**Product**
A wheeled security patrol robot that drives its rounds by itself and shows a guard at the desk what it finds.

**Who and why**
- Site operators who run their own fleet and repair it in their own workshop.
- Night rounds of warehouses, paved yards and car parks, where one guard can't be everywhere.

**What it must do**
- See people and obstacles, stop for them, and never drive off a step or loading edge.
- Let the guard look closely in any direction, from at least 0.6 m up and to 25° above and below level.
- Light the scene, speak and listen, and be seen by its own lights.

**Targets**
- 100 robots a year.
- At most 720 mm wide, 850 long, 900 high and 45 kg.
- Turns round on the spot in a 1.2 m corridor. Ground clearance 80 mm.
- 1.4 m/s on the level. Climbs and parks on 15% ramps.
- Emergency stop from full speed within 0.6 m on the level.
- 8 hours a charge, at a mean draw of 92 W from 36 V.
- IP54.
- Room for 0.3 kg of extra cameras.

**Must fit**
- The fleet's docks: 42 V, 4 A, with two sprung pins of 10 N each, 64 mm apart and 128 mm above the floor, and an infrared beacon between them. A robot may arrive 15 mm off sideways and 8 mm off in height.

**Safety and upkeep**
- A stop button that cuts the drive in two independent ways.
- One person can push a dead robot away.
- One person changes the battery without taking off body covers.
- Tyres, cameras and electronics are changed in the operator's workshop with hand tools.

**Our shop**
We machine, weld, cut and fold metal, wire and assemble in house. Regular suppliers do castings, forgings, mouldings, formed and printed plastics, extrusions, springs, rubber, circuit boards, plating and painting.

**Design reasoning**

**What the ramp and the corridor decide**

I size the drive for 45 kg, the heaviest robot allowed. On a 15% ramp (8.5°) its weight pulls back with 45 × 9.81 × 0.148 = 65 N, and rolling at an assumed 2% adds 9 N.

The robot must turn on the spot, which leaves two layouts. Four fixed wheels that skid round are simple and stable. With 360 mm between their axles and a friction of 0.7, though, turning takes 441 × 0.7 × 0.18 = 56 N m. That is 6.9 N m at each 275 mm wheel, more than the ramp asks, and it wears tyres. I take two driven wheels in front, 552 mm apart, and one 125 mm caster behind. The robot turns about the middle of its axle. The tail reaches about 0.52 m from there, so it sweeps a circle of about 1.05 m.

The wheels are 275 mm across. A 200 mm wheel would put its axle at 100 mm, in the plane of the floor tray, which leaves no room to clamp it. Each wheel then needs 74 × 0.1375 / 2 = 5.1 N m, and 110 rpm gives 1.58 m/s.

A geared motor of that torque is some 150 mm long. Two of them on the axle line fill 300 of the 316 mm between the axle clamps, where the motor drive belongs, and gearboxes wear. I use gearless motors inside the wheels, 6 N m continuous and 15 peak. The price is a heavier wheel and leads that pass through the axle.

**A wheel that stands on a fixed axle**

The bought stator sits on an aluminium carrier, keyed to a hollow 42CrMo4 axle. The magnet ring is bonded into the hub, which is also the rim and runs on two 6203 bearings. A hub turned from solid would start as 5.9 kg of aluminium (204 across, 67 long), so it is sand cast in A356 and then turned.

A bonded tyre would have to be swapped with its hub, so a screwed rim ring clamps it without glue. The ring squeezes the tyre's foot from 38 to 36 mm. At an assumed stiffness of 1 MPa that presses each side with 320 N, and at a friction of 0.5 both sides together hold 320 × 0.097 = 31 N m, twice the motor's peak.

I estimate that two thirds of the weight rests on the driven wheels, 147 N each. The tyre's middle stands 78 mm outside the clamp, which makes 11.5 N m. The axle is weakest there, with its flat and its 10 mm bore, at about 295 mm³ of section modulus. That gives 39 MPa standing and 117 MPa in a threefold bump. An assumed notch factor of 2.5 at the flat's sharp end makes that 290 MPa, still below the fatigue strength of this steel, about 500 MPa when quenched and tempered. One 12 mm steel beam caps both clamps and presses on the flats, so the axles can't turn.

Each wheel has a spring-applied brake of 8 N m. Parking on the ramp takes 65 × 0.1375 / 2 = 4.5. In an emergency both give 16 / 0.1375 = 116 N. At 45 kg that stops 1.58 m/s in 0.48 m, plus 0.08 m for 50 ms of reaction.

**Seeing the edge in time**

A scanner on top of the robot would look into the neck, so it sits in a 21 mm slot under the hood and scans at about 410 mm. Six ultrasonic sensors at 149 mm cover what lies lower, and four more watch the tail. Six laser sensors look down into the lanes of both tyres and the caster. The front pair meets the floor 714 mm ahead of the axle, which is further than the robot needs to stop. The scanner is blind astern, so reversing is held to 0.3 m/s. Descents are held to 1 m/s.

**Frame and skin kept apart**

A body shell that carries the load would save parts, but it would be cut by two wheel arches, a service opening and a large deck window. Taking it off for a repair would also take the robot apart. So a frame carries everything. It has a folded steel tray, a hat-section bridge from the caster to just behind the axle, four 20 mm square tubes, and aluminium decks for electronics, scanner and neck. The sheets are laser cut and most are bent, which needs no tools of their own.

At 100 a year an injection mould for a skin this size has too few parts to serve. Shell, hood, bumper, skirt and head shell are vacuum formed from ABS and routed. Forming asks for leaning walls, and the router leaves 11 mm radii in the window corners. Small trim, holders and the head's face are sintered in PA12, where shape is free but a rim needs about 1 mm of land. The light guides at waist and pod are cut from acrylic. Shafts, housings and clamps are turned or milled.

**One pair of good eyes**

A ring of fixed cameras covers the circle, but each sees it coarsely and none can be aimed. I put two cameras on a head that pans ±170° and tilts. A 0.4 N m stepper with a 5:1 belt turns it. Across the ramp the head and extra cameras, an estimated 1.4 kg at 133 mm, ask for 0.27 N m of the 1 N m rated. The tilt has a self-locking worm gearmotor rated 2 N m. With all 1.4 kg at the face it needs 1.83 N m. A clutch slips at 3 N m if someone pushes the head.

The hood rises behind the neck, and the head's tail or chin meets it. Straight ahead the head can look up only 13°, and astern only 1° down. The controller limits tilt by pan.

**Power, stop and wires**

A 36 V, 25 Ah pack holds 900 Wh, and 85% of that at 92 W lasts 8.3 hours. Over the axle its rear end would lie some 350 mm inside the tail, out of a hand's easy reach. I hang it under the electronics deck, and it slides out through a hatch in the tail. Two brass plates, 44 × 24 mm, face the dock's pins.

One contact of the stop button opens the main contactor's coil circuit, and another cuts the motor drive's enable. A second button opens the brakes from cells of its own, so a dead robot rolls.

About 60 W of heat stays in the body. At a rise of 15 K that takes 3.3 litres of air a second, drawn by a fan through filtered inlets in both rear corners. The motor drive's power runs up the right side of the frame and its signals up the left. Head cables pass through the spindle's 20 mm bore, where they twist and don't wind up.

Motors, brakes, bearings, caster, battery, computer, sensors and tyres are bought.

**Building and repairing it**

The tray takes bridge, motor drive and wheels first, then uprights, decks and neck. Bumper, skirt, body shell, scanner and hood follow, then the head, service cover and battery. The battery hatch has two screws. The bumper comes off to reach a wheel's plugs. The wheel then slides out once its four clamp screws are loosened from below. For a new tyre the robot is jacked up and the wheel stays on: three screws, reached through holes in the wheel cap, free the disc, six more free the rim ring, and the tyre pulls off outward.

**Check against the brief**

The changes that this list calls for aren't in the model yet: it still has the shorter neck, no mount for extra cameras, a hood that lifts only after the head is off and a stem in the way of two of the face's screws.

- Size: met, 650 × 745 × 796 mm, and about 845 high with the head tilted fully up.
- Mass: met on estimate, 40 kg.
- Corridor: met, 1.05 m.
- Clearance: met, 96 mm under the screw heads.
- Speed: met, 1.58 m/s.
- Ramp: met, 5.1 of 6 N m driving and 4.5 of 8 parked. The tyres need a friction of about 0.3.
- Stopping: 0.56 m at 45 kg by calculation; reaction time to be tested, and brake torque too, since below 7.5 N m a wheel the stop would exceed 0.6 m.
- People, obstacles and edges: the scanner reaches 30 m and the front laser sensors 0.71 m, against 0.56 m to stop. The ultrasonic sensors' range on low obstacles isn't shown yet; all to be tested on real floors.
- Running time: 8.3 hours at 92 W; the draw and the pack's usable 85% are to be tested.
- View: height met, lenses at 714 mm. Direction met if the lens covers the 20° astern that panning leaves. Tilt missed: no direction allows 25° both up and down. With the head turned back and 25° down, the chin's corner would hang 117 mm below the tilt axis, where the hood lies only 88 mm below it. Before release the neck must grow by 40 mm, which puts the head at about 885 mm when tilted fully up; clearance over the hood is to be worked out for every pan.
- Lamps, speech and listening: fitted; to be tested on site.
- Extra cameras: partly missed. Their weight is met on estimate, 1.83 of 2 N m with all of the head's mass at the face; the head is to be weighed. A mount for them is still to be designed, with its place on the head, its screws and a sealed way in for the cable.
- IP54: to be tested. Hubs, neck, face and hatches are sealed, but the body is vented and some covers only lap.
- Dock: met, the plates reach 22 mm sideways and 12 mm in height from the pins' centres.
- Stop button: met, two independent ways.
- Pushing a dead robot: met on the level, about 9 N of rolling drag while the release button is held; up the ramp it takes 74 N.
- Battery: met, one hatch with two screws.
- Workshop repairs: partly missed. Tyres are changed with hand tools, and the rim ring holds them by calculation, 31 against 15 N m; before release a test at the motor's 15 N m must show that they don't creep. The hood lifts only after the head is off, which slows work on the scanner and the decks. A hood that parts at the neck and still sheds rain has to be worked out. The eye cameras come out only with the face, and the stem stands 12 mm behind two of its four screws, so a way in for the screwdriver must be designed too.

design.py (build123d, millimetres) builds the pieces and their assembly, and ends with product, the parts list, where each made piece names the folder of its shop programs. Part 1 of 4:

FILE: design.py
import math
from functools import cache

from build123d import *

# The nose points to -y; the origin is on the floor under the middle of the drive axle. Covers share that origin.

# ---- Axes
TYRE_D, TYRE_W, TRACK = 275, 72, 552
AXLE_Z = TYRE_D / 2
NECK_Y, TILT_Z = 134, 680
CASTER_Y, CASTER_TRAIL, CASTER_D = 360, 35, 125

# ---- Skin. An outline is the control polygon (x, y) of one half, from the nose to the tail.
WALL, PRINT_WALL, TAPE, SEAM, PAINT, FORMED_SPARE = 3, 2.5, 0.15, 0.3, 0.04, 0.12
EDGE_LAND = 1  # a sintered rim ends this thick and not in a knife edge
WAIST_Z, WAIST_RISE, LIGHT_H = 215, 5, 15
SHOULDER_Z, SHOULDER_RISE, DECK_Z = 353, 24.5, 359
FLOOR_Z = 99.5
WAIST = [(0, -218), (71, -215), (158, -198), (218, -156), (233, -58), (238, 60), (243, 189), (241, 318), (211, 435), (109, 505), (0, 520)]
SHOULDER = [(0, -201), (66, -199), (141, -187), (194, -146), (216, -56), (218, 54), (215, 155), (208, 252), (182, 343), (98, 411), (0, 428)]
DECK = [(0, -188), (62, -186), (134, -175), (183, -139), (205, -55), (207, 54), (204, 154), (197, 250), (173, 336), (94, 400), (0, 417)]
TUCK_SHARE = [0, 0, 0, 0, 0, 0, 0.4, 1, 1, 1, 1]  # how much each station takes of the tail's hollow flare
TUCK = [(0, 0), (0.08, 0.15), (0.16, 0.38), (0.27, 0.58), (0.4, 0.7), (0.52, 0.77), (0.64, 0.83), (0.76, 0.885), (0.88, 0.94), (1, 1)]  # share of height, share of lean
TUB_TOP = [(0, -215), (73, -213), (163, -199), (217, -152), (222, -58), (222, 60), (222, 170), (243, 290), (212, 436), (108, 503), (0, 517)]
TUB_SWAGE = [(0, -192, 131), (72, -190, 131), (160, -182, 131), (206, -142, 131), (216, -58, 130), (216, 60, 128), (216, 170, 128), (229, 278, 158), (204, 416, 203), (104, 482, 213), (0, 496, 215)]
TUB_FLOOR = [(0, -170), (70, -169), (153, -164), (198, -130), (210, -58), (212, 60), (212, 170), (217, 272), (192, 388), (98, 460), (0, 478)]
CHIN_CUT = [(-190, 124), (-118, FLOOR_Z)]  # the bevel under the bumper, (y, z)
FENDER_Y, FENDER_Z, FENDER_X, FENDER_TOE, ARCH_R = -4, 162, 315, 6, 141
FENDER = [(150, 174), (190, 174), (214, 163), (345, 147)]  # (x, radius)
HOOD_BASE = [(0, -168), (74, -168), (170, -163), (188, -110), (191, -30), (192, 56), (188, 150), (179, 240), (153, 324), (84, 382), (0, 402)]
HOOD_EDGE = [(0, -152, 332), (69, -152, 329), (159, -144, 325), (179, -98, 371), (181, -28, 420), (180, 55, 476), (175, 143, 523), (161, 226, 562), (129, 304, 598), (71, 361, 618), (0, 381, 622)]
HOOD_CREASE = [(0, -136), (58, -136), (128, -130), (143, -85), (148, -19), (150, 68), (147, 152), (136, 228), (109, 298), (60, 346), (0, 360)]
CROWN = [(-150, 366, 15), (-88, 421, 15), (-15, 478, 15), (70, 526, 14), (160, 563, 11), (265, 600, 5), (370, 638, 2)]  # y, z in the middle, fall to x = 150
SLOT_Z0, SLOT_Z1 = 399, 420
HOOD_HEM = (-28, 61)  # between these y the slot's roof runs down to the deck
POD_HEM = [(-26, SLOT_Z0 - 0.2), (26, 376)]
POD = [(286, -115, 131, -101, 184, -62), (346, -111, 138, -96, 181, -62), (SLOT_Z0, -102, 143, -87, 177, -48)]  # z, nose y, corner x, y, flank x, y
POD_LIGHT_Z, POD_LIGHT_H, POD_LIGHT_X, POD_LED = 316, 12, 128, (200, 3.8, 1.6)
HEAD = [(26, 91, 631, 795, 71, 609), (78, 90, 626, 786, 66, 602), (138, 87, 624, 769, 58, 599), (198, 80, 627, 744, 50, 606),
        (250, 70, 639, 716, 41, 622), (284, 55, 655, 697, 33, 641), (301, 34, 670, 683, 23, 662)]  # y, half width, crease z, top z, floor half width, floor z
FACE_Y, FACE_R, EYE_X, EYE_Z, EYE_BEZEL_R, POD_BEZEL_R = 1, 480, 37, 714, 24, 21

# ---- Openings and trim. A window is one half (x, y) seen from above, or (x0, x1, z0, z1) seen from behind.
TRIM_R = 11  # the router's ball leaves this in the corners of a window
DECK_WINDOW = [(48, -94), (66, -62), (136, -62), (157, -10), (157, 240), (120, 315), (70, 345)]
FLOOR_WINDOW = [(140, -78), (150, -44), (199, -37), (199, 37), (160, 50), (160, 225), (136, 250), (136, 402), (50, 456)]
SERVICE_WINDOW, VENT_WINDOW = (-80, 80, 300, 466), (122, 172, 312, 368)
BATTERY_WINDOW, CHARGE_WINDOW = (-114, 114, 165, 225), (-58, 58, 114, 142)
HATCH_FOAM, HATCH_GAP = 4, 2.7  # the battery hatch's gasket, free and squeezed
CONTACT, CONTACT_AT, CONTACT_WALL, STUD_X, LUG_L = (44, 24), (32, 491, 128), 4, 12, 8
SILL_X, SILL_Y, SILL_RISE, DAM_Y, DAM_H, COAMING = 163, -12, 1.5, 3, 10, (5, 12)  # the scan slot's floor and the upstand round the deck window
HOOD_SEAM = [(0, 300), (50, 293), (92, 266), (119, 216), (133, 150), (139, 68), (138, -19), (134, -84)]
HOOD_LID, HOOD_LID_Y, GROOVE_W, GROOVE_DEPTH = (58, 38), 256, 2, 0.8
HOOD_BAND_H, POD_BAND_H = 20, 8  # a seam runs round hood and pod at these heights over the deck
SLOT_SCREW_X, SLOT_SCREW_Z = (-150, -105, -60, 60, 105, 150), 405.5
BREATHER_AT, BREATHER_D = (92, 112), 12
HEM_SCREW_Y, HEM_SCREW_H, HEM_LEAN = (85, 150, 215), 10, 7
AXLE_WINDOW_D = 26
LIGHT_TAPER, LIGHT_TIP, LIGHT_ROUND, REAR_LIGHT_Y, REAR_LIGHT = (-190, -150), 2, 3, 142, (4, -21)
WAIST_GAP, NOSE_FOAM, WAIST_SEAL, WAIST_SEAL_SET, LEDGE_H, LEDGE_JOINT_X = 2, (406, 8, 3), (12, 10), 7.3, 16, 160  # the shell stands clear of the light guides, on soft seals
STRIP_SCREW_X, STRIP_SCREW_DROP, LIGHT_RAIL = (-172, -105, -35, 35, 105, 172), 8, (364, 7, 12)
LIGHT_FRONT = [(0, -220), (70, -217), (130, -208), (175, -190), (215, -168), (258, -158)]
LIGHT_BACK = [(0, -205), (68, -200), (126, -189), (166, -170), (188, LIGHT_TAPER[1])]
PLAQUE = [(117, 264), (99, 219), (79, 206)]  # (x, z)
FLANK = [(73, 383), (152, 340), (174, 335), (196, 343), (250, 385), (305, 441), (345, 492), (335, 502)]  # (y, z)
CHEVRON = [(70, 382), (41, 369), (134, 321), (149, 317), (168, 320), (187, 329), (184, 336.5), (174, 333), (151, 338)]
VENT = [(308, 385), (292, 328), (284, 299), (298, 275), (370, 272), (540, 286), (540, 385)]
SLOT_END = [(-1, 409), *POD_HEM, (33, 375), (57, 387)]
HEAD_GUIDE, HEAD_LED_END = [(27, 717), (92, 683), (162, 627)], 0.07  # the share of the guide that each end of its window stops short
HEAD_SLOTS = [[(43, 694), (92, 670), (130, 636)], [(44, 681), (81, 663), (112, 636)], [(46, 667), (70, 655), (90, 638)], [(46, 653), (57, 647), (66, 639)]]
HEAD_MEMBRANE = [(38, 701), (69, 688.5), (95, 673.5), (117, 655.5), (138, 633), (136, 631), (64, 633), (38, 652)]
TONGUE_INSET, TONGUE_Y, FACE_FOAM, UPSTAND = 5.3, 32.4, (5, 4), 1.2  # the shell and chin squeeze the face's gasket to 2.7
HEAD_LUG, LUG_SCREW, CHIN_DRAIN_X = [(34, 652), (62, 632), (62, 628.5), (34, 631)], (62, 43, 612), 52.5
FITTING = (268, -24)
SPEAKER_Y, SPEAKER_SIZE, SPEAKER_SEAT, NECK_HOLE_D = -16, (36, 30), 6.5, 100
COLLAR_FOOT = [(0, 37.5), (36, 51), (60, 83), (69, 122), (62, 163), (37, 196), (0, 208.5)]  # the dome is cut back to here, where its rim has its land
LAMP_X, LAMP_Z, LAMP_W, LAMP_H, LAMP_DEPTH, LAMP_SCREW_X = 87, 358, 62, 52, 11, 22.5
SINK, SINK_Y, FIN_T, FINS = (54, 28, 23), -10, 1.6, 7
SONAR_X, SONAR_Z, SONAR_HOLE_D, SONAR_WEDGE = (-146, -115, -15.5, 15.5, 115, 146), 149, 25, 25
TAIL_SONAR_X, TAIL_SONAR_Z = (143, 180), 176
OPTIC, DROP_HOLDER, MIDDLE_HOLDER = (12, 20), (13, 24, 6), (18, 42, 10)  # a holder's port, wedge and seat
DROPS = [((176, -300, 149), -714), ((160, 700, 131), 546)]  # where a drop sensor's port is seen from, and the y of its spot in the tyre's lane
MIDDLE_DROPS = [((0, -162, 0), (0, 0, 1), -370), ((84, 700, 136), (0, -1, 0), 680)]  # likewise in the caster's lane, with the way to the port
MICROPHONE_Z, MICROPHONE_Y, MICROPHONE = 758, 9, (9.7, 5)
CAMERA_PITCH, CAMERA_LENS_L, POD_CAMERA_DEPTH, HEAD_CAMERA_Y, BEZEL_SEAT_Y = 34, 24, 31, 36, 14  # 38 mm board camera
POD_SCREWS = [(x, y) for y, h in ((-84, 140), (-42, 165)) for x in (-h, h)]  # on the deck's plane
DOOR_SCREWS = [(x, z) for z in (325, 448) for x in (-70, 70)]
DISC_R, DISC_TOP, POCKET_PITCH_R, POCKET_R, POCKET_FLOOR, CAP_R = 107, 45, 57.5, 38, 28, 22
DISC_BOSS_R = CAP_R + 4  # behind the cap's recess

# ---- Frame. A fold is the middle line (x, z) of one half of the sheet.
TRAY_T, ALU_T, THIN_T, WINDOW_T = 2.5, 3, 2, 1.5
TRAY_Z = FLOOR_Z + WALL
TRAY_TOP, TRAY_X = TRAY_Z + TRAY_T, 203
CASTER_BAY, TRAY_BREAK = (100, 198), 0.4  # the slot that the caster swings in: between centres, width; the chamfer where a hand reaches the tray from below
POST, POST_WALL, POST_X, POST_PITCH, POST_FOOT, POST_TOP = 20, 1.5, 140, 140, TRAY_TOP + TRAY_T, 487
CRUSH_TUBE_D, CRUSH_TUBE_L, RAIL_WASHER_T = 8, 19.5, 1.2  # a bolt squeezes the upright's walls before it meets its crush tube
POSTS = [(x, NECK_Y + y) for y in (-POST_PITCH / 2, POST_PITCH / 2) for x in (-POST_X, POST_X)]
INSIDE_X = POST_X - POST / 2
PAD_T, PAD_SET = 3, 2.5  # a rubber pad, free and squeezed
CASTER_H, CASTER_PITCH, BRIDGE_Y, BULKHEAD_Y, BULKHEAD_T, GUARD_Z = 155, (80, 60), (44, 405), 250, 4, 131
BULKHEAD_PLAY = 0.75  # a side: takes up the scatter of the bridge's bends, and is filled with polyurethane sealant
BRIDGE_WINDOW, BRIDGE_WINDOW_Y = (150, 150), 148
BRIDGE_H = CASTER_H + PAD_SET - TRAY_TOP
BATTERY, BATTERY_Y, BATTERY_Z, BATTERY_PLAY = (175, 320, 54), 275, 167, 1
BATTERY_FRONT, BATTERY_BACK, BATTERY_PORTS = BATTERY_Y - BATTERY[1] / 2, BATTERY_Y + BATTERY[1] / 2, [(-60, 38), (-60, 15)]
FOAM_T, FOAM_SET = 12, 8  # the pad ahead of the battery, free and squeezed
SHELF_Z, SHELF_BOLT_Z, SCAN_Z, SCAN_BOLT_Z, SCANNER_Y = 230, 210, 381, 341, -55
RAIL_L, RAIL_DROP, RAIL_SCREWS = 190, 20, [(22, s) for s in (-75, 0, 75)]
RAIL_BOLT_Z = [DECK_Z + y * math.tan(math.radians(SHOULDER_RISE)) - (WALL + RAIL_DROP) / math.cos(math.radians(SHOULDER_RISE)) for _, y in POSTS[::2]]
TRAY_FOLD = [(TRAY_X - TRAY_T / 2, TRAY_T / 2), (TRAY_X - TRAY_T / 2, 25)]
BRIDGE_FOLD = [(103.25, BRIDGE_H + TRAY_T / 2), (103.25, TRAY_T / 2), (152, TRAY_T / 2)]
TROUGH_X = BATTERY[0] / 2 + BATTERY_PLAY + THIN_T / 2
TROUGH_FOLD = [(TROUGH_X, BATTERY_Z - THIN_T / 2), (TROUGH_X, SHELF_Z - ALU_T - THIN_T / 2), (112, SHELF_Z - ALU_T - THIN_T / 2)]
TROUGH_STOP, TROUGH_EAR, RUNNER_X, RUNNER_T = (80, 40), 36, 32, 6
SHELF_FOLD = [(INSIDE_X - ALU_T / 2, -ALU_T / 2), (INSIDE_X - ALU_T / 2, -30)]
SCAN_FOLD = [(INSIDE_X - ALU_T / 2, -ALU_T / 2), (INSIDE_X - ALU_T / 2, -50)]
RAIL_FOLD = [(ALU_T / 2, -30), (ALU_T / 2, -ALU_T / 2), (34, -ALU_T / 2)]  # whole, not half
CLAMP_X, CLAMP, CLAMP_PITCH, CLAMP_SLOT, BEAM_T = 178, (40, 48, 38.5), (22, 30), 12, 12
BUMPER_SCREWS = [(x, y) for h, y in ((80, -92), (172, -62)) for x in (-h, h)]
SKIRT_SCREWS = [(x, y) for h, y in ((180, 100), (180, 200), (162, 330)) for x in (-h, h)]
BRIDGE_BOLTS = [(x, y) for y in (100, 168, 235, 315, 390) for x in (-122, 122)]
TROUGH_SCREWS = [(x, y) for y in (136, 246, 405) for x in (-102, 102)]
HATCH_SCREW_X, HATCH_SCREW_Z, HATCH_FOOT, LINER_X = 101, BATTERY_Z + BATTERY[2] / 2, 7, 225
CLINCH = {4: (5.4, 7.9, 2), 5: (6.4, 8.7, 2)}  # self-clinching nuts: hole, body, height
DRIVE_AT, RELEASE_AT = (0, -32), (50, 412)
COMPUTER_AT, ROUTER_AT, CONTACTOR_AT, FUSE_AT, AMPLIFIER_AT, IMU_AT, RANGER_AT = (0, 325), (56, 85), (-87, 90), (-60, 412), (-42, -5), (22, 24), (62, -14)
COMPUTER_PORTS = dict(zip(("power", "audio", "router", "pod camera", "right eye", "left eye", "scanner", "bus"), range(-63, 64, 18)))
SCANNER_SCREWS, SCANNER_BASE = (61, 16), 16
ANTENNA_COUPLERS, SPEAKER_COUPLER, SMA_D, COUPLER_H = [(-106, 30), (106, 30)], (-106, 54), 6.35, 12  # where the hood's leads unplug; SMA, 1/4-36
POWER_AT, CONTROL_AT, GROMMETS = (-60, 190), (60, 190), [(-102, 15), (102, 15)]
BOARD, BOARD_PITCH, BOARD_T, STANDOFF_H = (104, 80), (96, 72), 1.6, 10
BOARD_Z = SHELF_Z - ALU_T + STANDOFF_H
POWER_PLUGS = {"dock": (-37, 34), "key": (-16, 33), "computer": (32, 34), "charge": (-36, -34), "controller": (0, -34), "amplifier": (20, -34), "router": (34, -34)}
CONTROL_PLUGS = {**{name: (x, -34) for name, x in zip(("right lamp", "pod light", "inertial", "ranger", "left lamp", "front tape", "drive"), (-38, -28, -17, -3, 11, 21, 35))},
                 **{name: (x, 34) for name, x in zip(("stop", "fan", "rear tape", "bus", "head", "pan motor"), (-32, -16.5, -8, 3, 18, 35))},
                 **{name: (46, y) for name, y in zip(("drop 1", "drop 2", "drop 3", "drop 4", "beacon", "home", "pan encoder"), (-27, -18.5, -10, -1.5, 7, 15.5, 25.5))},
                 "drop 5": (40, -18.5), "drop 6": (40, -10), "power": (-44, -12), "scanner": (-46, 3), "contactor": (-46, 16)}
HEAD_PLUGS = {"left LED": (-27, -16), "tilt motor": (-14, -16), "bus": (0, -16), "tilt encoder": (14, -16), "right LED": (27, -16)}
LAMP_PLUG = (0, -14.5)

# ---- Hub motor. z runs outward from the tyre's middle, x points up.
RIM_R, FLANGE_R, RING_R, BORE_R, STACK, TYRE_GRIP = 92, 102, 88, 60, 16, 3  # the tyre is stretched 3% onto the rim
HUB_Z0, WEB_Z, BOSS_Z, COVER_Z, COVER_IN = -30, 14, 37, -34, -28.5
CARRIER_Z, AXLE_END, AXLE_FLAT = (2, 10), -120, 6.5
AXLE_SHOULDER = CLAMP_X + CLAMP[0] / 2 - TRACK / 2
WHEEL_BEARING_Z = (-29, WEB_Z)  # 6203, 17 x 40 x 12
TYRE_SQUEEZE, GLUE_GAP = 2, 0.04  # between the rim's flanges; on the radius of the bonded seats
BRAKE_R, BRAKE_Z, BRAKE_GAP, BRAKE_SHIM_T = (28, 47), -18, 0.2, 0.5

# ---- Neck and head mechanism
NECK_T = 4
NECK_Z = POST_TOP + NECK_T
HOUSING_H, HOUSING_FLANGE, HOUSING_SCREW_R, SPINDLE_Z0, YOKE_Z = 54, 8, 33, 443, 630
BELT_CENTRES, BELT_Z, PULLEY_D = 65, 473.5, (63.15, 12.22)  # GT2, 100 and 20 teeth, belt 260 long
SPINDLE_FLAT, SPINDLE_FLAT_L, FLAG_T, SENSOR_DROP = 13.5, 30, 4, 36
FLAG_Z = BELT_Z - 9.5 - FLAG_T
PAN_STOP_X, BRACKET_SCREWS = -46, [(64, -8), (64, 8)]
YOKE_X, YOKE_T, YOKE_H, YOKE_L, YOKE_ARM, YOKE_PITCH, YOKE_DOWEL = 34, 8, 82, 54, 28, (18, 42), (23, 0)
STEM_SCREWS = [(-28, -20), (28, 20)]
TILT_SCREWS = [(y, z) for z in (13, 26) for y in (-9, 9)]
LOOK_DOWN, LOOK_UP, OVERRUN, TILT_STOP_R, TILT_STOP_D, TILT_SEAT_D = 30, 30, 3, 24, 8, 15.99
# The hood rises behind the neck, so the tilt allowed depends on the pan to either side: pan, up, down. It runs straight between rows, 2 degrees clear of the hood.
TILT_ENVELOPE = [(0, 13, 30), (15, 13, 30), (45, 15, 29), (60, 21, 27), (90, 26, 15), (120, 30, 4), (135, 30, 1), (170, 30, 1)]
CRADLE_X, CRADLE_Y = 62, 54
CRADLE_FOLD = [(CRADLE_X + ALU_T / 2, ALU_T / 2), (CRADLE_X + ALU_T / 2, 108)]
FACE_SCREWS = [(x, z) for z in (660, 762) for x in (-46, 46)]
SHELL_SCREWS, CHIN_SCREWS = [(-22, 240, 625), (22, 240, 625), (0, 272, 640)], [(111, 648), (156, 648)]
HEAD_BOARD, HEAD_BOARD_PITCH, HEAD_BOARD_Z = (82, 44), (74, 30), 749

WAIST_PLANE = Plane((0, 0, WAIST_Z)).rotated((WAIST_RISE, 0, 0))
DECK_PLANE = Plane((0, 0, DECK_Z)).rotated((SHOULDER_RISE, 0, 0))
TUB_PLANE = WAIST_PLANE.offset(-LIGHT_H)
LOW = (Align.CENTER, Align.CENTER, Align.MIN)
CONTACTS = [Location(Plane((s * CONTACT_AT[0], *CONTACT_AT[1:]), (s, 0, 0), (0, 1, 0))) for s in (-1, 1)]
BEACON = Location(Plane((0, *CONTACT_AT[1:]), (1, 0, 0), (0, 1, 0)))


def height(plane, y):
    return plane.origin.Z - (y - plane.origin.Y) * plane.z_dir.Y / plane.z_dir.Z


def at(origin, z_dir=(0, 0, 1), x_dir=None):
    return Location(Plane(origin, x_dir, z_dir) if x_dir else Plane(origin, z_dir=z_dir))


def grid(pitch, centre=(0, 0)):
    return [(centre[0] + i * pitch[0] / 2, centre[1] + j * pitch[1] / 2) for j in ((-1, 1) if pitch[1] else (0,)) for i in ((-1, 1) if pitch[0] else (0,))]


CLIPS = [at((INSIDE_X, POSTS[-1][1], 340), (-1, 0, 0), (0, 0, 1)), at((-INSIDE_X, POSTS[-1][1], 320), (1, 0, 0), (0, 1, 0)),
         at((-101, COMPUTER_AT[1], SHELF_Z), (0, 0, 1), (0, 1, 0)), at((86, BRIDGE_Y[0] - 11, TRAY_TOP), (0, 0, 1), (1, 0, 0))]  # head loom, door loom, charge lead, release lead


def circle_of(count, radius, start=0):
    return [(radius * math.cos(a), radius * math.sin(a)) for a in (math.radians(start + 360 * k / count) for k in range(count))]


def whole(half):
    """An outline from its right half."""
    return [(-x, y) for x, y in half[::-1] if x] + list(half)


def posts(places, d, z0, z1, mode=Mode.ADD):
    """Round bosses along each place's own z."""
    with Locations(*places), Locations((0, 0, z0)):
        Cylinder(d / 2, z1 - z0, align=LOW, mode=mode)


def holes(places, d, z0, z1):
    posts(places, d, z0, z1, Mode.SUBTRACT)


def lead_in(places, d, size=0.4):
    """A chamfer on the mouth of a bore that runs down each place's z."""
    with Locations(*places), Locations((0, 0, -size)):
        Cone(d / 2, d / 2 + size, size, align=LOW, mode=Mode.SUBTRACT)


def block(x0, x1, y0, y1, z0, z1, mode=Mode.ADD):
    with Locations((x0, y0, z0)):
        Box(x1 - x0, y1 - y0, z1 - z0, align=Align.MIN, mode=mode)


def turned(profile, mode=Mode.ADD):
    """Revolves a section (radius, z) about z."""
    with BuildSketch(Plane.XZ) as s:
        Polygon(*profile, align=None)
    revolve(s.sketch, Axis.Z, mode=mode)


def folded(line, t, y0, y1, plane=Plane.XZ):
    """Sheet along a middle line (x, z) with square bends of inside radius t; y runs against the plane's normal."""
    points = [Vector(p) for p in line]
    sides = [(b - a).normalized().rotate(Axis.Z, 90) * (t / 2) for a, b in zip(points, points[1:])]
    mitres = [sides[0], *(a + b for a, b in zip(sides, sides[1:])), sides[-1]]
    with BuildSketch(plane.offset(-y0)) as s:
        Polygon(*[p - m for p, m in zip(points, mitres)], *[p + m for p, m in zip(points, mitres)][::-1], align=None)
        for p, a, b in zip(points[1:], sides, sides[1:]):
            inward = (a + b) * math.copysign(1, a.cross(b).Z)
            fillet(s.vertices().sort_by_distance(p + inward)[0], t)
            fillet(s.vertices().sort_by_distance(p - inward)[0], 2 * t)
    extrude(s.sketch, y1 - y0, dir=-plane.z_dir)


def spot(solid, origin, way):
    """The place where a line first meets a skin: z along its normal, x level."""
    point, normal = min(solid.find_intersection_points(Axis(origin, way)), key=lambda hit: (hit[0] - Vector(origin)).length)
    normal *= -math.copysign(1, normal.dot(Vector(way)))
    return at(point, normal, Vector(0, 0, 1).cross(normal))


def ring(half, level=None):
    """Points of the fair closed curve that a half control polygon steers, from the tail round; level gives z from x and y."""
    poles = [Vector(*p) for p in half[::-1]] + [Vector(-p[0], *p[1:]) for p in half[1:-1]]
    points = []
    for k in range(len(poles)):
        a, b, c, d = (poles[(k + i) % len(poles)] for i in (-1, 0, 1, 2))
        points += [(a + b * 4 + c) / 6, (a + b * 23 + c * 23 + d) / 48]
    return [Vector(p.X, p.Y, level(p.X, p.Y)) for p in points] if level else points


def on_plane(plane, lift=0):
    return lambda x, y: height(plane, y) + lift


def quarters(points):
    """The closed spline through a ring's points, as four edges: left, front, right, rear."""
    count = len(points)
    slope = lambda j: sum(((points[(j + k) % count] - points[j - k]) * -3 * (math.sqrt(3) - 2) ** k for k in range(1, 12)), Vector())
    cuts = [count // 8, 3 * count // 8, 5 * count // 8, 7 * count // 8, 9 * count // 8]
    return [Edge.make_spline([points[j % count] for j in range(a, b + 1)], [slope(a), slope(b % count)], parameters=list(range(a, b + 1)), scale=False) for a, b in zip(cuts, cuts[1:])]


def hull(bands, out, bottom, top):
    """A solid through bands of rings: smooth inside a band, creased between two, and grown by out.
    Each end is (normal, moves): an end that doesn't move stays in its plane."""
    def normal(band, k, j):
        along = band[k][(j + 1) % len(band[k])] - band[k][j - 1]
        if k == 0 and len(band) > 3:
            return (band[1][j] * 18 - band[0][j] * 11 - band[2][j] * 9 + band[3][j] * 2).cross(along).normalized()
        return (band[min(k + 1, len(band) - 1)][j] - band[max(k - 1, 0)][j]).cross(along).normalized()

    def grown(b, k, j):
        own = normal(bands[b], k, j)
        if k == 0:
            other, moves = (normal(bands[b - 1], len(bands[b - 1]) - 1, j), True) if b else bottom
        elif k == len(bands[b]) - 1:
            other, moves = (normal(bands[b + 1], 0, j), True) if b + 1 < len(bands) else top
        else:
            other, moves = own, True
        cos = own.dot(other)
        return bands[b][k][j] + ((own + other) / (1 + cos) if moves else (own - other * cos) / (1 - cos * cos)) * out

    count = len(bands[0][0])
    loops = [[quarters([grown(b, k, j) for j in range(count)]) for k in range(len(band))] for b, band in enumerate(bands)]
    walls = [face for band in loops for face in Shell.make_loft([Wire(loop) for loop in band]).faces()]
    solid = Solid(Shell([Face(Wire(loops[0][0])), *walls, Face(Wire(loops[-1][-1]))]))
    return solid if solid.volume > 0 else Solid(solid.wrapped.Complemented())


def across(points, x0=-400, x1=400, radius=0):
    """A side-view outline (y, z), drawn across the robot."""
    with BuildPart() as p:
        with BuildSketch(Plane.YZ.offset(x0)) as s:
            Polygon(*points, align=None)
            if radius:
                fillet(s.vertices(), radius)
        extrude(amount=x1 - x0, dir=(1, 0, 0))
    return p.part


def along(points, y0, y1, radius=0):
    """A front-view outline (x, z), drawn along the robot."""
    with BuildPart() as p:
        with BuildSketch(Plane.XZ.offset(-y0)) as s:
            Polygon(*points, align=None)
            if radius:
                fillet(s.vertices(), radius)
        extrude(amount=y1 - y0, dir=(0, 1, 0))
    return p.part


def rear_window(x0, x1, z0, z1, grow=0):
    return along([(x0 - grow, z0 - grow), (x1 + grow, z0 - grow), (x1 + grow, z1 + grow), (x0 - grow, z1 + grow)], 300, 560, TRIM_R + grow)


def upright(half, z0, z1, grow=0):
    """A window seen from above, drawn upward."""
    with BuildPart() as p:
        with BuildSketch(Plane.XY.offset(z0)) as s:
            Polygon(*whole(half), align=None)
            fillet(s.vertices(), TRIM_R)
            if grow:
                offset(amount=grow)
        extrude(amount=z1 - z0, dir=(0, 0, 1))
    return p.part


def patch(skin, inner, outer, region):
    """The layer of a skin between two offsets, inside a region."""
    with BuildPart() as p:
        add(region)
        add(skin(outer), mode=Mode.INTERSECT)
        add(skin(inner), mode=Mode.SUBTRACT)
    return p.part


def other_hand(piece):
    with BuildPart() as p:
        add(piece.mirror(Plane.YZ))
    return p.part


# ======== The skin

@cache
def body_hull(out=0, drop=6):
    """The silver body without its fenders; it runs on under the waist by drop."""
    waist, shoulder = ring(WAIST, on_plane(WAIST_PLANE, -drop)), ring(SHOULDER, on_plane(DECK_PLANE, SHOULDER_Z - DECK_Z))
    shares = [p.Y for p in ring([(0, s) for s in TUCK_SHARE])]
    wall = [[Vector(a.X + (b.X - a.X) * (f + (g - f) * s), a.Y + (b.Y - a.Y) * (f + (g - f) * s), a.Z + (b.Z - a.Z) * f)
             for a, b, s in zip(waist, shoulder, shares)] for f, g in TUCK]
    with BuildPart() as p:
        add(hull([wall, [shoulder, ring(DECK, on_plane(DECK_PLANE))]], out, (-WAIST_PLANE.z_dir, False), (DECK_PLANE.z_dir, True)))
        fillet([e for e in p.edges() if e.length > 100 and DECK_PLANE.to_local_coords(e @ 0.5).Z > out - 14], 8 + out)  # shoulder and deck edge
    return p.part


@cache
def fender_hull(out=0):
    """The left fender as a full drum: its root flares into the nose, its lip toes in and has 3 degrees of draft."""
    lip = Plane((FENDER_X, 0, AXLE_Z), z_dir=(1, -math.tan(math.radians(FENDER_TOE)), math.tan(math.radians(3))))
    with BuildPart() as p:
        with BuildSketch(Plane((0, FENDER_Y, FENDER_Z), (1, 0, 0), (0, 1, 0))) as s:
            Polygon((FENDER[0][0], 0), (FENDER[-1][0], 0), *[(x, r + out) for x, r in FENDER[::-1]], align=None)
            fillet(s.vertices().sort_by_distance(FENDER[2])[0], 60)
        revolve(axis=Axis((0, FENDER_Y, FENDER_Z), (1, 0, 0)))
        split(bisect_by=lip.offset(out), keep=Keep.BOTTOM)
        fillet(p.faces().sort_by(Axis.X)[-1].edges(), 6 + out)
    return p.part


@cache
def body_form(out=0, below=0):
    with BuildPart() as p:
        add([body_hull(out), fender_hull(out), fender_hull(out).mirror(Plane.YZ)])
        split(bisect_by=WAIST_PLANE.offset(-4))
        on = lambda skin, point: skin(out).shell().distance_to(Vector(abs(point.X), point.Y, point.Z)) < 0.01
        fillet([e for e in p.edges() if on(fender_hull, e @ 0.5) and on(body_hull, e @ 0.5)], 6 - out)  # fender roots
        if below < 4:
            split(bisect_by=WAIST_PLANE.offset(-below))
    return p.part


def crown(x, y):
    """Height of the hood's top."""
    return sum((z - fall * (x / 150) ** 2) * math.prod((y - v) / (u - v) for v, *_ in CROWN if v != u) for u, z, fall in CROWN)


@cache
def hood_hull(out=0):
    base, edge, crease = ring(HOOD_BASE, on_plane(DECK_PLANE, -6)), ring(HOOD_EDGE), ring(HOOD_CREASE, crown)
    neck = Vector(0, NECK_Y)
    top = [[Vector((q := neck + (p - neck) * f).X, q.Y, crown(q.X, q.Y)) for p in crease] for f in (1, 0.81, 0.62, 0.43, 0.24)]
    flat = Plane((0, NECK_Y, crown(0, NECK_Y)), (1, 0, 0), (0, crown(0, NECK_Y - 0.5) - crown(0, NECK_Y + 0.5), 1))
    top.append([Vector((q := neck + (p - neck) * 0.05).X, q.Y, height(flat, q.Y)) for p in crease])
    with BuildPart() as p:
        add(hull([[base, edge], [edge, crease], top], out, (-DECK_PLANE.z_dir, False), (flat.z_dir, True)))
        middles = [points[k * len(points) // 4] for points in (edge, crease) for k in range(4)]
        fillet([p.edges().sort_by_distance(middle)[0] for middle in middles], max(2, 8 + out))
    return p.part


@cache
def tub_hull(out=0):
    """Bumper and skirt as one body."""
    floor, swage, top = ring(TUB_FLOOR, lambda x, y: FLOOR_Z), ring(TUB_SWAGE), ring(TUB_TOP, on_plane(TUB_PLANE))
    top = [b + (b - a) * ((LIGHT_H + 4) / (b - a).dot(TUB_PLANE.z_dir)) for a, b in zip(swage, top)]
    (y0, z0), (y1, z1) = CHIN_CUT
    with BuildPart() as p:
        add(hull([[floor, swage], [swage, top]], out, (Vector(0, 0, -1), True), (TUB_PLANE.z_dir, False)))
        split(bisect_by=Plane((0, y0, z0), (1, 0, 0), (0, z0 - z1, y1 - y0)).offset(-out))
        fillet(p.faces().filter_by(GeomType.PLANE).sort_by(Axis.Z)[:2].edges().filter_by(GeomType.LINE, reverse=True), max(1, 6 + out))
    return p.part


@cache
def pod_hull(out=0):
    """The lamp pod: a bowed front, two bevels and two flanks."""
    with BuildPart() as p:
        for z, nose, corner_x, corner_y, flank_x, flank_y in POD:
            with BuildSketch(Plane.XY.offset(z)):
                with BuildLine():
                    side = [(corner_x + 0.4 * out, corner_y - out), (flank_x + out, flank_y - 0.4 * out), (flank_x + 10 + out, 50 - out)]
                    Polyline(*side, *[(-x, y) for x, y in side[::-1]])
                    ThreePointArc(side[0], (0, nose - out), (-side[0][0], side[0][1]))
                make_face()
        loft()
    return p.part


def head_arch(y, half, z0, z1, out=(0, 0), drop=0):
    """Sides and top of one head section: flanks with a little draft, round shoulders, a slight crown. out grows it sideways and upward."""
    h = z1 - z0
    side = [(half, z0 - drop, 1, 0), (half - 0.007 * h, z0 + 0.3 * h, 1, 0), (half - 0.014 * h, z0 + 0.6 * h, 1, 0.1),
            (0.94 * half, z0 + 0.88 * h, 0.9, 0.9 - 0.25 * h / half), (0.7 * half, z0 + 0.99 * h, 0.3, 1), (0.25 * half, z1, 0, 1)]
    side = [(x + u * out[0], z + v * out[1]) for x, z, u, v in side]
    poles = [(x, y, z) for x, z in side] + [(-x, y, z) for x, z in side[::-1]]
    return Edge.make_bspline(poles, [0] * 3 + list(range(10)) + [9] * 3, 3)


def head_arches(out):
    """A room reaches 4 under the crease, a coat starts 1 above it."""
    arches = []
    for k, (y, half, crease, top, _, _) in enumerate(HEAD):
        a, b = HEAD[max(k - 1, 0)], HEAD[min(k + 1, len(HEAD) - 1)]
        run = (b[0] - a[0]) * (0.54 if y == HEAD[-1][0] else 1)  # the tail turns in faster than its last chord
        arches.append(head_arch(y, half, crease, top, [out * math.hypot(1, (b[i] - a[i]) / run) for i in (1, 3)], 4 * (out < 0) - (out > 0)))
    return arches


@cache
def head_top(out=0):
    """The head above its crease."""
    solid = Solid.make_loft([Wire([arch, Edge.make_line(arch @ 1, arch @ 0)]) for arch in head_arches(out)])
    return solid.split(Plane.XZ.offset(-HEAD[-1][0] - out)) if out < 0 else solid


@cache
def head_chin(out=0):
    wires = []
    for y, half, crease, _, keel, floor in HEAD:
        y += out * max(0, y - HEAD[3][0]) / (HEAD[-1][0] - HEAD[3][0])
        side = [(keel + 0.4 * out, y, floor - out), (half + 1.2 * out, y, crease - SEAM + (out < 0))]
        if out == 0:
            side.insert(1, (half, y, crease - SEAM - EDGE_LAND))
        wires.append(Wire.make_polygon(side + [(-x, y, z) for x, y, z in side[::-1]]))
    return Solid.make_loft(wires)


def tub_place(x, y, z):
    return spot(tub_hull(), (x, y, z), (0, -math.copysign(1, y), 0))


def aimed(place, way):
    """A place on a skin, turned about its normal until x leans toward way."""
    normal = place.z_axis.direction
    return at(place.position, normal, Vector(way) - normal * normal.dot(Vector(way)))


def sight(wedge):
    """A sensor's axis in its holder: through the middle of the wall, leaning toward x."""
    return Pos(0, 0, -WALL / 2) * Rot(0, wedge, 0)


@cache
def sonar_places():
    """The wall leans out, so the holders' wedge lifts each beam to level or a little above. Six look ahead; two look astern and two to the sides that the tail swings to"""
    nose = [aimed(tub_place(x, -300, SONAR_Z), (0, 0, 1)) for x in SONAR_X]
    return nose + [aimed(tub_place(s * x, 700, TAIL_SONAR_Z), way) for s in (-1, 1) for x, way in zip(TAIL_SONAR_X, ((0, 1, 0.2), (s, 0, 0.2)))]


@cache
def drop_places():
    """Nose right and left, tail right and left, then the caster's two. Each wheel's lane is watched ahead and astern."""
    ports = [(tub_place(s * x, y, z), Vector(s * TRACK / 2, v, 0)) for (x, y, z), v in DROPS for s in (-1, 1)]
    ports += [(spot(tub_hull(), origin, way), Vector(0, v, 0)) for origin, way, v in MIDDLE_DROPS]
    return [aimed(port, target - port.position) for port, target in ports]


def drop_seats():
    return [place * sight(wedge) * Pos(0, 0, -seat) for place, (_, wedge, seat) in zip(drop_places(), [DROP_HOLDER] * 4 + [MIDDLE_HOLDER] * 2)]


@cache
def strip_screw_places():
    """A row in the bumper, under the light strip."""
    return [spot(tub_hull(), TUB_PLANE.from_local_coords((x, -300, -STRIP_SCREW_DROP)), TUB_PLANE.y_dir) for x in STRIP_SCREW_X]


def slot_screw_places():
    return [at((x, 0, SLOT_SCREW_Z), (0, -1, 0)) for x in SLOT_SCREW_X]


@cache
def pod_place(x):
    return spot(pod_hull(), (x, -300, LAMP_Z), (0, 1, 0))


@cache
def tail_place(x, z):
    return spot(body_hull(), (x, 700, z), (0, -1, 0))


@cache
def hood_screw_places():
    return [spot(hood_hull(), (x, 700, 550), (0, -1, 0)) for x in (-50, 50)]


@cache
def hem_places():
    """The hood's side screws: z is square to the deck, x points outward."""
    line = DECK_PLANE.offset(HEM_SCREW_H)
    skin = [spot(hood_hull(), (s * 400, y, height(line, y)), (-s, 0, 0)) for s in (-1, 1) for y in HEM_SCREW_Y]
    return [aimed(at(place.position, line.z_dir), place.z_axis.direction) for place in skin]


def hem_screw_places():
    return [place * Rot(0, 90 - HEM_LEAN, 0) for place in hem_places()]


@cache
def crown_place(x, y):
    return spot(hood_hull(), (x, y, 900), (0, 0, -1))


def speaker_place():
    return crown_place(0, SPEAKER_Y)


def breather_places():
    return [crown_place(s * BREATHER_AT[0], BREATHER_AT[1]) for s in (-1, 1)]


def hood_seams():
    """Seen from above: the top panel's seam, and that of the small lid behind the neck, which doesn't open"""
    with BuildSketch(Plane((0, HOOD_LID_Y, 0)), mode=Mode.PRIVATE) as lid:
        RectangleRounded(*HOOD_LID, 8)
    return Edge.make_spline([Vector(p) for p in whole(HOOD_SEAM)]), lid.sketch.wire()


def band_seam(skin, lift, y0):
    """A groove in a skin, parallel to the deck, from y0 rearward."""
    sides = [(y, height(DECK_PLANE.offset(lift + s * GROOVE_W / 2), y)) for s, y in ((-1, y0), (-1, 420), (1, 420), (1, y0))]
    return across(sides) - skin(-GROOVE_DEPTH)


def hatch_places():
    return [at((s * HATCH_SCREW_X, BATTERY_BACK, HATCH_SCREW_Z), (0, 1, 0), (s, 0, 0)) for s in (-1, 1)]


def door_places():
    return [at(tail_place(x, z).position, (0, 1, 0)) for x, z in DOOR_SCREWS]


def door_fittings():
    """Stop button, key switch, fan and brake release button."""
    return tail_place(-28, 432), tail_place(30, 432), tail_place(1, 364), tail_place(47, 392)


def rail_places():
    middle = DECK_PLANE.z_dir * RAIL_DROP + Vector(0, NECK_Y, sum(RAIL_BOLT_Z) / 2)
    return [at(middle + Vector(s * (POST_X + POST / 2), 0), DECK_PLANE.z_dir, (s, 0, 0)) for s in (-1, 1)]


def deck_screw_places():
    return [rail * Pos(x, y, WALL) for rail in rail_places() for x, y in RAIL_SCREWS]


def pod_screw_places():
    return [DECK_PLANE.location * Pos(x, y) for x, y in POD_SCREWS]


def sideways(points, x):
    """Places (y, z) on both flanks, each pointing outward."""
    return [at((s * x, y, z), (s, 0, 0), (0, 0, 1)) for s in (-1, 1) for y, z in points]


def bumper_hem():
    """The bumper's top edge (y, z): it follows the light strip's taper."""
    return [(y, height(TUB_PLANE, y)) for y in (-280, LIGHT_TAPER[0])] + [(y, height(WAIST_PLANE, y) - LIGHT_TIP) for y in (LIGHT_TAPER[1], 60)]


def skirt_hem():
    return [(y, height(TUB_PLANE, y)) for y in (-60, 580)]


def hood_hem():
    return [(-300, SLOT_Z1), (HOOD_HEM[0], SLOT_Z1), *((y, height(DECK_PLANE, y) + 0.5) for y in (HOOD_HEM[1], 500))]


# ======== Formed covers

def make_body_shell():
    with BuildPart() as p:
        add(body_form(0, -WAIST_GAP))
        add(body_form(-WALL, 3), mode=Mode.SUBTRACT)
        holes(sideways([(FENDER_Y, FENDER_Z)], FENDER_X), 2 * ARCH_R, -40, 40)
        add(upright(DECK_WINDOW, 280, 600), mode=Mode.SUBTRACT)
        add([rear_window(*SERVICE_WINDOW), rear_window(*VENT_WINDOW), rear_window(*VENT_WINDOW).mirror(Plane.YZ)], mode=Mode.SUBTRACT)
        holes(deck_screw_places() + pod_screw_places(), 4.5, -6, 2)
    return p.part


def hood_holes():
    return (5, hood_screw_places()), (3.4, hem_screw_places()), (BREATHER_D, breather_places())


def make_hood():
    panel, lid = hood_seams()
    with BuildPart() as p:
        add(hood_hull())
        with BuildPart(mode=Mode.SUBTRACT):
            with BuildSketch(Plane.XY.offset(SLOT_Z0)):
                add([Face(Wire([panel]).offset_2d(GROOVE_W / 2)), Face(lid.offset_2d(GROOVE_W / 2))])
                add(Face(lid.offset_2d(-GROOVE_W / 2)), mode=Mode.SUBTRACT)
            extrude(amount=250, dir=(0, 0, 1))
            add(hood_hull(-GROOVE_DEPTH), mode=Mode.SUBTRACT)
        add(band_seam(hood_hull, HOOD_BAND_H, 0), mode=Mode.SUBTRACT)
        add(across([*hood_hem(), (500, 700), (-300, 700)], radius=TRIM_R), mode=Mode.INTERSECT)
        add(hood_hull(-WALL), mode=Mode.SUBTRACT)
        with BuildSketch(Plane.XY.offset(430)):
            with Locations((0, NECK_Y)):
                Circle(NECK_HOLE_D / 2)
            with Locations((0, SPEAKER_Y)):
                Ellipse(*SPEAKER_SIZE)
        extrude(amount=200, mode=Mode.SUBTRACT)
        for d, places in hood_holes():
            holes(places, d, -6, 2)
    return p.part


def sensor_ports(way):
    """The holes ahead of the axle (-1) or behind it (1)."""
    ports = (SONAR_HOLE_D, sonar_places()), (DROP_HOLDER[0], drop_places()[:4]), (MIDDLE_HOLDER[0], drop_places()[4:])
    return [(d, [place for place in places if place.position.Y * way > 0]) for d, places in ports]


def tub_half(hem, way):
    with BuildPart() as p:
        add(patch(tub_hull, -WALL, 0, across([*hem, (hem[-1][0], 50), (hem[0][0], 50)], radius=TRIM_R)))
        split(bisect_by=Plane((0, way * SEAM, 0), z_dir=(0, way, 0)))
        add(upright(FLOOR_WINDOW, FLOOR_Z - 1, TRAY_Z + 1), mode=Mode.SUBTRACT)
        holes(sideways([(0, AXLE_Z)], TRAY_X), AXLE_WINDOW_D, 0, 30)
        for d, places in sensor_ports(way):
            holes(places, d, -8, 3)
    return p.part


def make_bumper():
    with BuildPart() as p:
        add(tub_half(bumper_hem(), -1))
        holes(BUMPER_SCREWS, 5, FLOOR_Z - 1, TRAY_Z + 1)
        holes(strip_screw_places(), 3.4, -6, 2)
    return p.part


def make_skirt():
    with BuildPart() as p:
        add(tub_half(skirt_hem(), 1))
        add([rear_window(*BATTERY_WINDOW), rear_window(*CHARGE_WINDOW)], mode=Mode.SUBTRACT)
        holes(SKIRT_SCREWS, 5, FLOOR_Z - 1, TRAY_Z + 1)
    return p.part


# ======== Printed covers and trim

def sensor_holder(port, wedge, seat, aperture, bore, depth):
    """Bonded into a port from inside; the flat on its flange clocks it in the gluing jig. The sensor stops on a shoulder at seat."""
    flange = -WALL - 0.85
    with BuildPart() as p:
        posts([sight(wedge)], bore + 4, -depth, 4)
        split(bisect_by=Plane.XY.offset(flange), keep=Keep.BOTTOM)
        turned([(0, flange - 2), (port / 2 + 2.5, flange - 2), (port / 2 + 2.5, flange), (port / 2 - 0.1, flange), (port / 2 - 0.1, 0.4), (port / 2 - 0.5, 0.8), (0, 0.8)])
        block(port / 2 + 1, port, -port, port, flange - 2, flange, Mode.SUBTRACT)
        holes([sight(wedge)], aperture, -depth, 12)
        holes([sight(wedge)], bore, -depth, -seat)
        lead_in([sight(wedge) * Pos(0, 0, -depth) * Rot(180, 0, 0)], bore, 0.6)
    return p.part


def make_transducer_holder():
    return sensor_holder(SONAR_HOLE_D, SONAR_WEDGE, 3, 17, 18.6, 13)


def make_drop_sensor_holder():
    return sensor_holder(*DROP_HOLDER, 7.5, OPTIC[0] + 0.3, 18)


def make_middle_sensor_holder():
    return sensor_holder(*MIDDLE_HOLDER, 7.5, OPTIC[0] + 0.3, 22)


def make_plaque():
    with BuildPart() as p:
        add(patch(body_hull, TAPE, 2, along(whole([(0, 259), (60, 260), *PLAQUE]), -260, -150, 3)))
    return p.part


def make_flank_panel_left():
    with BuildPart() as p:
        add(patch(body_hull, TAPE, 1.8, across(FLANK, 120, 280, 2)))
    return p.part


def make_flank_panel_right():
    return other_hand(make_flank_panel_left())


def make_flank_trim_left():
    """The raised rubbing strip along the panel's lower edge, bonded over its whole back."""
    with BuildPart() as p:
        add(patch(body_hull, TAPE, 3.5, across(CHEVRON, 120, 280, 0.6)))
    return p.part


def make_flank_trim_right():
    return other_hand(make_flank_trim_left())


def make_rear_vent_left():
    with BuildPart() as p:
        add(patch(body_hull, TAPE, 2.5, across(VENT, 98, 280, 8)))
        for y in (322, 332, 342):
            add(across([(y + 16, 308), (y + 19, 308), (y + 3, 366), (y, 366)], 170, 260), mode=Mode.SUBTRACT)
        for x in range(127, 170, 8):  # air inlet
            add(along([(x, 318), (x + 3, 318), (x + 3, 362), (x, 362)], 300, 560), mode=Mode.SUBTRACT)
    return p.part


def make_rear_vent_right():
    return other_hand(make_rear_vent_left())


def make_fender_fitting_left():
    with BuildPart() as p:
        with BuildSketch(Plane.XY.offset(290)), Locations(FITTING):
            SlotOverall(58, 32, rotation=90)
        extrude(amount=50)
        add(fender_hull(4), mode=Mode.INTERSECT)
        add(fender_hull(TAPE), mode=Mode.SUBTRACT)
        with BuildPart(mode=Mode.SUBTRACT):
            with BuildSketch(Plane.XY.offset(290)), Locations(FITTING):
                SlotOverall(42, 8, rotation=90)
            extrude(amount=50)
            add(fender_hull(2), mode=Mode.SUBTRACT)
    return p.part


def make_fender_fitting_right():
    return other_hand(make_fender_fitting_left())


def make_slot_end_left():
    """The ribbed piece that closes the scan slot's end."""
    with BuildPart() as p:
        add(patch(hood_hull, -5, 0.5, across(SLOT_END, 150, 220)))
        for z in (402, 396, 390):
            add(patch(hood_hull, -1, 2, across([(-20, z + 8), (70, z - 28), (70, z - 26.5), (-20, z + 9.5)], 150, 220)), mode=Mode.SUBTRACT)
    return p.part


def make_slot_end_right():
    return other_hand(make_slot_end_left())


def make_slot_liner():
    """Roof and back wall of the scan slot; the wall hangs in front of the pod's dam and is screwed to it."""
    t = PRINT_WALL
    with BuildPart() as p:
        add(across([(-120, SLOT_Z1), (0, SLOT_Z1), (0, 388), (t, 388), (t, SLOT_Z1 + t), (-120, SLOT_Z1 + t)]))
        for x in (-135, -55, 55, 135):  # ribs
            block(x - 1, x + 1, -60, t, SLOT_Z1 + t, SLOT_Z1 + 9)
        add(hood_hull(-WALL - TAPE), mode=Mode.INTERSECT)
        for x in (-200, 178):  # room for the slot's ends
            block(x, x + 22, -5, 10, 380, 410, Mode.SUBTRACT)
        block(-SILL_X - 0.5, SILL_X + 0.5, -5, 10, 380, SLOT_Z0 + SILL_RISE + 1, Mode.SUBTRACT)
        holes(slot_screw_places(), 3.4, -t, 0)
    return p.part


def make_scanner_seal():
    """Stretched over the scanner's body; lies on the pod and keeps rain out of its opening"""
    with BuildPart() as p:
        with BuildSketch():
            Circle(42)
            Circle(27, mode=Mode.SUBTRACT)
        extrude(amount=THIN_T)
    return p.part


def camera_seat(place, length):
    """Four posts behind a lens for a 38 mm board camera: two take screws, two end in pins."""
    corners = [place * Pos(x, y) for x, y in grid((CAMERA_PITCH, CAMERA_PITCH))]
    posts(corners, 5.5, 0, length)
    posts(corners[1:3], 2.1, -2.5, 0)
    holes(corners[::3], 1.7, 0, 7)

def pod_led_band(inner, outer, grow=0):
    half, top = POD_LED[0] / 2 + grow, POD_LIGHT_Z - 0.4
    return patch(pod_hull, inner, outer, along(whole([(half, top - POD_LED[1] - grow), (half, top + grow)]), -130, -90))


def make_pod():
    (y0, z0), (y1, z1) = POD_HEM
    t, inner = PRINT_WALL, max(x for x, _ in DECK_WINDOW)
    with BuildPart() as p:
        add(pod_hull())
        add(band_seam(pod_hull, POD_BAND_H, POD[1][-1]), mode=Mode.SUBTRACT)
        add(across([(-140, z0), (y0, z0), (y1, z1), *((y, height(DECK_PLANE, y) + 0.1) for y in (y1, -140))]), mode=Mode.INTERSECT)
        with BuildPart(mode=Mode.SUBTRACT):
            add(pod_hull(-t))
            add(across([(-140, z0 - 3), (y0, z0 - 3), (y1 - 4, z1 - 1), *((y, height(DECK_PLANE, y) + 3) for y in (y1 - 4, -140))]), mode=Mode.INTERSECT)
            add(pod_led_band(-4, -1, 2), mode=Mode.SUBTRACT)
        add(upright(DECK_WINDOW, 280, SCAN_Z + 2), mode=Mode.SUBTRACT)
        # The slot's floor falls to the front from a dam; cheeks lead what runs off its ends down outside the deck's coaming
        dam = [(DAM_Y, z0 + SILL_RISE), (DAM_Y, z0 + DAM_H), (DAM_Y + t, z0 + DAM_H)]
        add(across([(y0, z0), (SILL_Y, z0), *dam, (y1, z1 + DAM_H), (y1, z1 - 1), (y0, z0 - 2)], -SILL_X, SILL_X))
        block(-inner, inner, y0, 40, 340, z0 - 3, Mode.SUBTRACT)
        block(-inner, inner, DAM_Y + t, 40, 340, SLOT_Z1, Mode.SUBTRACT)
        posts(slot_screw_places(), 6.5, -12, -t)  # blind bosses in the dam
        holes(slot_screw_places(), 2.3, -10.5, 0)
        posts([(0, SCANNER_Y)], 85, 390, z0)  # a level land for the scanner's seal
        holes([(0, SCANNER_Y)], 72, 390, 410)
        posts(pod_screw_places(), 9, 1, 13)
        holes(pod_screw_places(), 2.8, 0, 11)
        lamps, eye = [pod_place(x) for x in (-LAMP_X, LAMP_X)], pod_place(0)
        with BuildSketch(*(Plane(lamp).offset(-1.5) for lamp in lamps)):
            RectangleRounded(LAMP_W + 4, LAMP_H + 4, 14)
        extrude(amount=-6)
        with BuildSketch(*(Plane(lamp).offset(-1.5) for lamp in lamps)):
            RectangleRounded(LAMP_W + 0.4, LAMP_H + 0.4, 14.2)
        extrude(amount=5, mode=Mode.SUBTRACT)
        with BuildSketch(*(Plane(lamp) for lamp in lamps)):
            RectangleRounded(LAMP_W - 3.6, LAMP_H - 3.6, 12.2)
        extrude(amount=-12, mode=Mode.SUBTRACT)
        posts([eye], 54, -11, -1.5)
        holes([eye], 2 * POD_BEZEL_R + 0.3, -8, 3)
        holes([eye], 24, -12, 0)
        camera_seat(eye * Pos(0, 0, -POD_CAMERA_DEPTH), POD_CAMERA_DEPTH - 9)
        with Locations(eye * Pos(0, 0, -2.5)):
            Cone(POD_BEZEL_R, POD_BEZEL_R + 4, 3.5, align=LOW, mode=Mode.SUBTRACT)
        add(pod_led_band(-POD_LED[2] - TAPE, 1, 0.2), mode=Mode.SUBTRACT)  # seat of the LED bar
        holes([at((30, -111, POD_LIGHT_Z - 2), (0, 1, 0.7))], 2.5, 0, 10)  # its lead
    return p.part


def make_pod_light():
    """A crescent of diffusing acrylic with the LED bar behind its length."""
    with BuildPart() as p:
        with BuildSketch(Plane.XY.offset(POD_LIGHT_Z)):
            with BuildLine():
                front = ThreePointArc(*whole([(0, -122), (POD_LIGHT_X, -104)]))
                back = ThreePointArc(*whole([(0, -114.5), (POD_LIGHT_X, -101)]))
                for end in (0, 1):
                    Line(front @ end, back @ end)
            make_face()
        extrude(amount=POD_LIGHT_H, dir=(0, 0, -1))
        split(bisect_by=DECK_PLANE.offset(TAPE))
    return p.part


def make_reflector():
    with BuildPart() as p:
        with BuildSketch(Plane.XY.offset(-1.5)):
            RectangleRounded(LAMP_W, LAMP_H, 14)
        extrude(amount=2.5)
        with BuildSketch():
            RectangleRounded(LAMP_W - 4, LAMP_H - 4, 12)
        extrude(amount=-LAMP_DEPTH)
        with BuildSketch(Plane.XY.offset(-0.5)):
            RectangleRounded(LAMP_W - 6, LAMP_H - 6, 11)
        extrude(amount=2, mode=Mode.SUBTRACT)
        with BuildSketch(Plane.XY.offset(-0.5)):
            RectangleRounded(LAMP_W - 10, LAMP_H - 10, 9)
        with BuildSketch(Plane.XY.offset(-LAMP_DEPTH)):
            RectangleRounded(38, 34, 3)
        loft(mode=Mode.SUBTRACT)
        holes(grid((2 * LAMP_SCREW_X, 0)), 1.7, -LAMP_DEPTH, -LAMP_DEPTH + 5.6)
    return p.part


def make_lamp_window():
    with BuildPart() as p:
        with BuildSketch():
            RectangleRounded(LAMP_W - 6.4, LAMP_H - 6.4, 10.8)
        extrude(amount=WINDOW_T)
    return p.part


def make_lamp_board():
    with BuildPart() as p:
        with BuildSketch():
            RectangleRounded(LAMP_W - 6, LAMP_H - 6, 11)
            with Locations(*grid((2 * LAMP_SCREW_X, 0))):
                Circle(1.35, mode=Mode.SUBTRACT)
        extrude(amount=BOARD_T)
    return p.part


def sink_section():
    width, _, high = SINK
    pitch = (width - FIN_T) / (FINS - 1)
    gaps = [(FIN_T - width / 2 + k * pitch, (k + 1) * pitch - width / 2) for k in range(FINS - 1)]
    return [(width / 2, high), (width / 2, 0), (-width / 2, 0), (-width / 2, high), *(p for a, b in gaps for p in ((a, high), (a, ALU_T), (b, ALU_T), (b, high)))]


def make_lamp_heat_sink():
    """A black comb profile on thermal paste: 100 cm2 shed the lamp's 2.5 W at about 25 K"""
    with BuildPart() as p:
        add(along(sink_section(), SINK_Y, SINK_Y + SINK[1]))
        holes(grid((2 * LAMP_SCREW_X, 0)), 2.7, 0, ALU_T)
    return p.part


def bezel_profile(r):
    """Rim, window seat, and three rings that step down to the lens."""
    rings = [p for k in range(3) for p in ((r - 7 - k * (r - 15.5) / 3, 5.5 - k), (r - 7.6 - k * (r - 15.5) / 3, 4.5 - k))]
    return [(7.5, 0), (r - 0.5, 0), (r, 0.5), (r, 8), (r - 1, 9), (r - 3, 9), (r - 4, 8), (r - 4, 5.5), *rings, (8.3, 2.5), (7.5, 1.7)]


def make_eye_bezel():
    with BuildPart() as p:
        turned(bezel_profile(EYE_BEZEL_R))
    return p.part


def make_pod_bezel():
    with BuildPart() as p:
        turned(bezel_profile(POD_BEZEL_R))
    return p.part


def make_speaker_cover():
    """A plain disc flush with the hood; the sound leaves by the gap round its rim."""
    a, b = SPEAKER_SIZE
    with BuildPart() as p:
        for grow, inner, outer in ((-1.2, -1.5, 0.2), (8, -6, -WALL - TAPE)):
            with BuildPart(mode=Mode.PRIVATE) as region:
                with BuildSketch(Plane.XY.offset(430)), Locations((0, SPEAKER_Y)):
                    Ellipse(a + grow, b + grow)
                extrude(amount=100)
            add(patch(hood_hull, inner, outer, region.part))
        posts([speaker_place()], 55, -SPEAKER_SEAT - 3, -1.2)
        holes([speaker_place()], 46, -12, -2)
        holes([speaker_place()], 50.4, -12, -SPEAKER_SEAT)
        with Locations(speaker_place()):  # drains the cone's low side into the gap, which spills below the speaker's rim
            add(across([(-22, EDGE_LAND - SPEAKER_SEAT), (-35, -3.4), (-35, -2.6), (-22, -2.2)], -6.5, 6.5), mode=Mode.SUBTRACT)
        with Locations(speaker_place() * Pos(0, 0, -2.8)), PolarLocations(25, 6):
            Box(9, 16, 1.2, mode=Mode.SUBTRACT)
    return p.part


def make_collar():
    """The low dome round the neck. Its cup is screwed to the pan housing, and its rim rises inside the stem to keep rain out."""
    slope = math.degrees(math.atan(crown(0, NECK_Y + 0.5) - crown(0, NECK_Y - 0.5)))
    floor = NECK_Z + HOUSING_FLANGE
    with BuildPart() as p:
        with BuildSketch(Plane((0, NECK_Y - 6, crown(0, NECK_Y - 6) - 9)).rotated((slope, 0, 0))):
            Ellipse(76, 104)
        with BuildSketch(Plane((0, NECK_Y, 571)).rotated((14, 0, 0))):
            Ellipse(52, 56)
        loft()
        with BuildSketch(Plane.XY.offset(floor)):
            with BuildLine():
                Spline(whole(COLLAR_FOOT), periodic=True)
            make_face()
        extrude(amount=YOKE_Z - floor, dir=(0, 0, 1), mode=Mode.INTERSECT)
        add(hood_hull(TAPE), mode=Mode.SUBTRACT)
        posts([(0, NECK_Y)], NECK_HOLE_D - 2, 550, 558)
        with BuildPart():  # the gutter's wall, through the hood
            posts([(0, NECK_Y)], NECK_HOLE_D - 2, 556, 590)
            split(bisect_by=Plane((0, NECK_Y, 569)).rotated((14, 0, 0)), keep=Keep.BOTTOM)
        holes([(0, NECK_Y)], 92, 556, 600)
        holes([(0, NECK_Y)], 92, 500, 553)
        block(-3, 3, NECK_Y - 80, NECK_Y - 40, 556, 570, Mode.SUBTRACT)  # drain
        posts([(0, NECK_Y)], 80, floor, 576)
        holes([(0, NECK_Y)], 76, floor + 4, 580)
        holes([(0, NECK_Y)], 55, floor, 580)
        holes([(x, NECK_Y + y) for x, y in circle_of(4, HOUSING_SCREW_R)], 4.5, floor, floor + 4)
    return p.part


def make_hood_lug():
    """Bonded on the deck; takes the hood's two rear screws"""
    with BuildPart() as p:
        add(patch(hood_hull, -12, -WALL - TAPE, across([*((y, height(DECK_PLANE, y) + TAPE) for y in (350, 410)), (410, 560), (350, 560)], -62, 62)))
        block(-38, 38, 340, 420, 543, 570, Mode.SUBTRACT)
        holes(hood_screw_places(), 2.8, -15, 0)
    return p.part
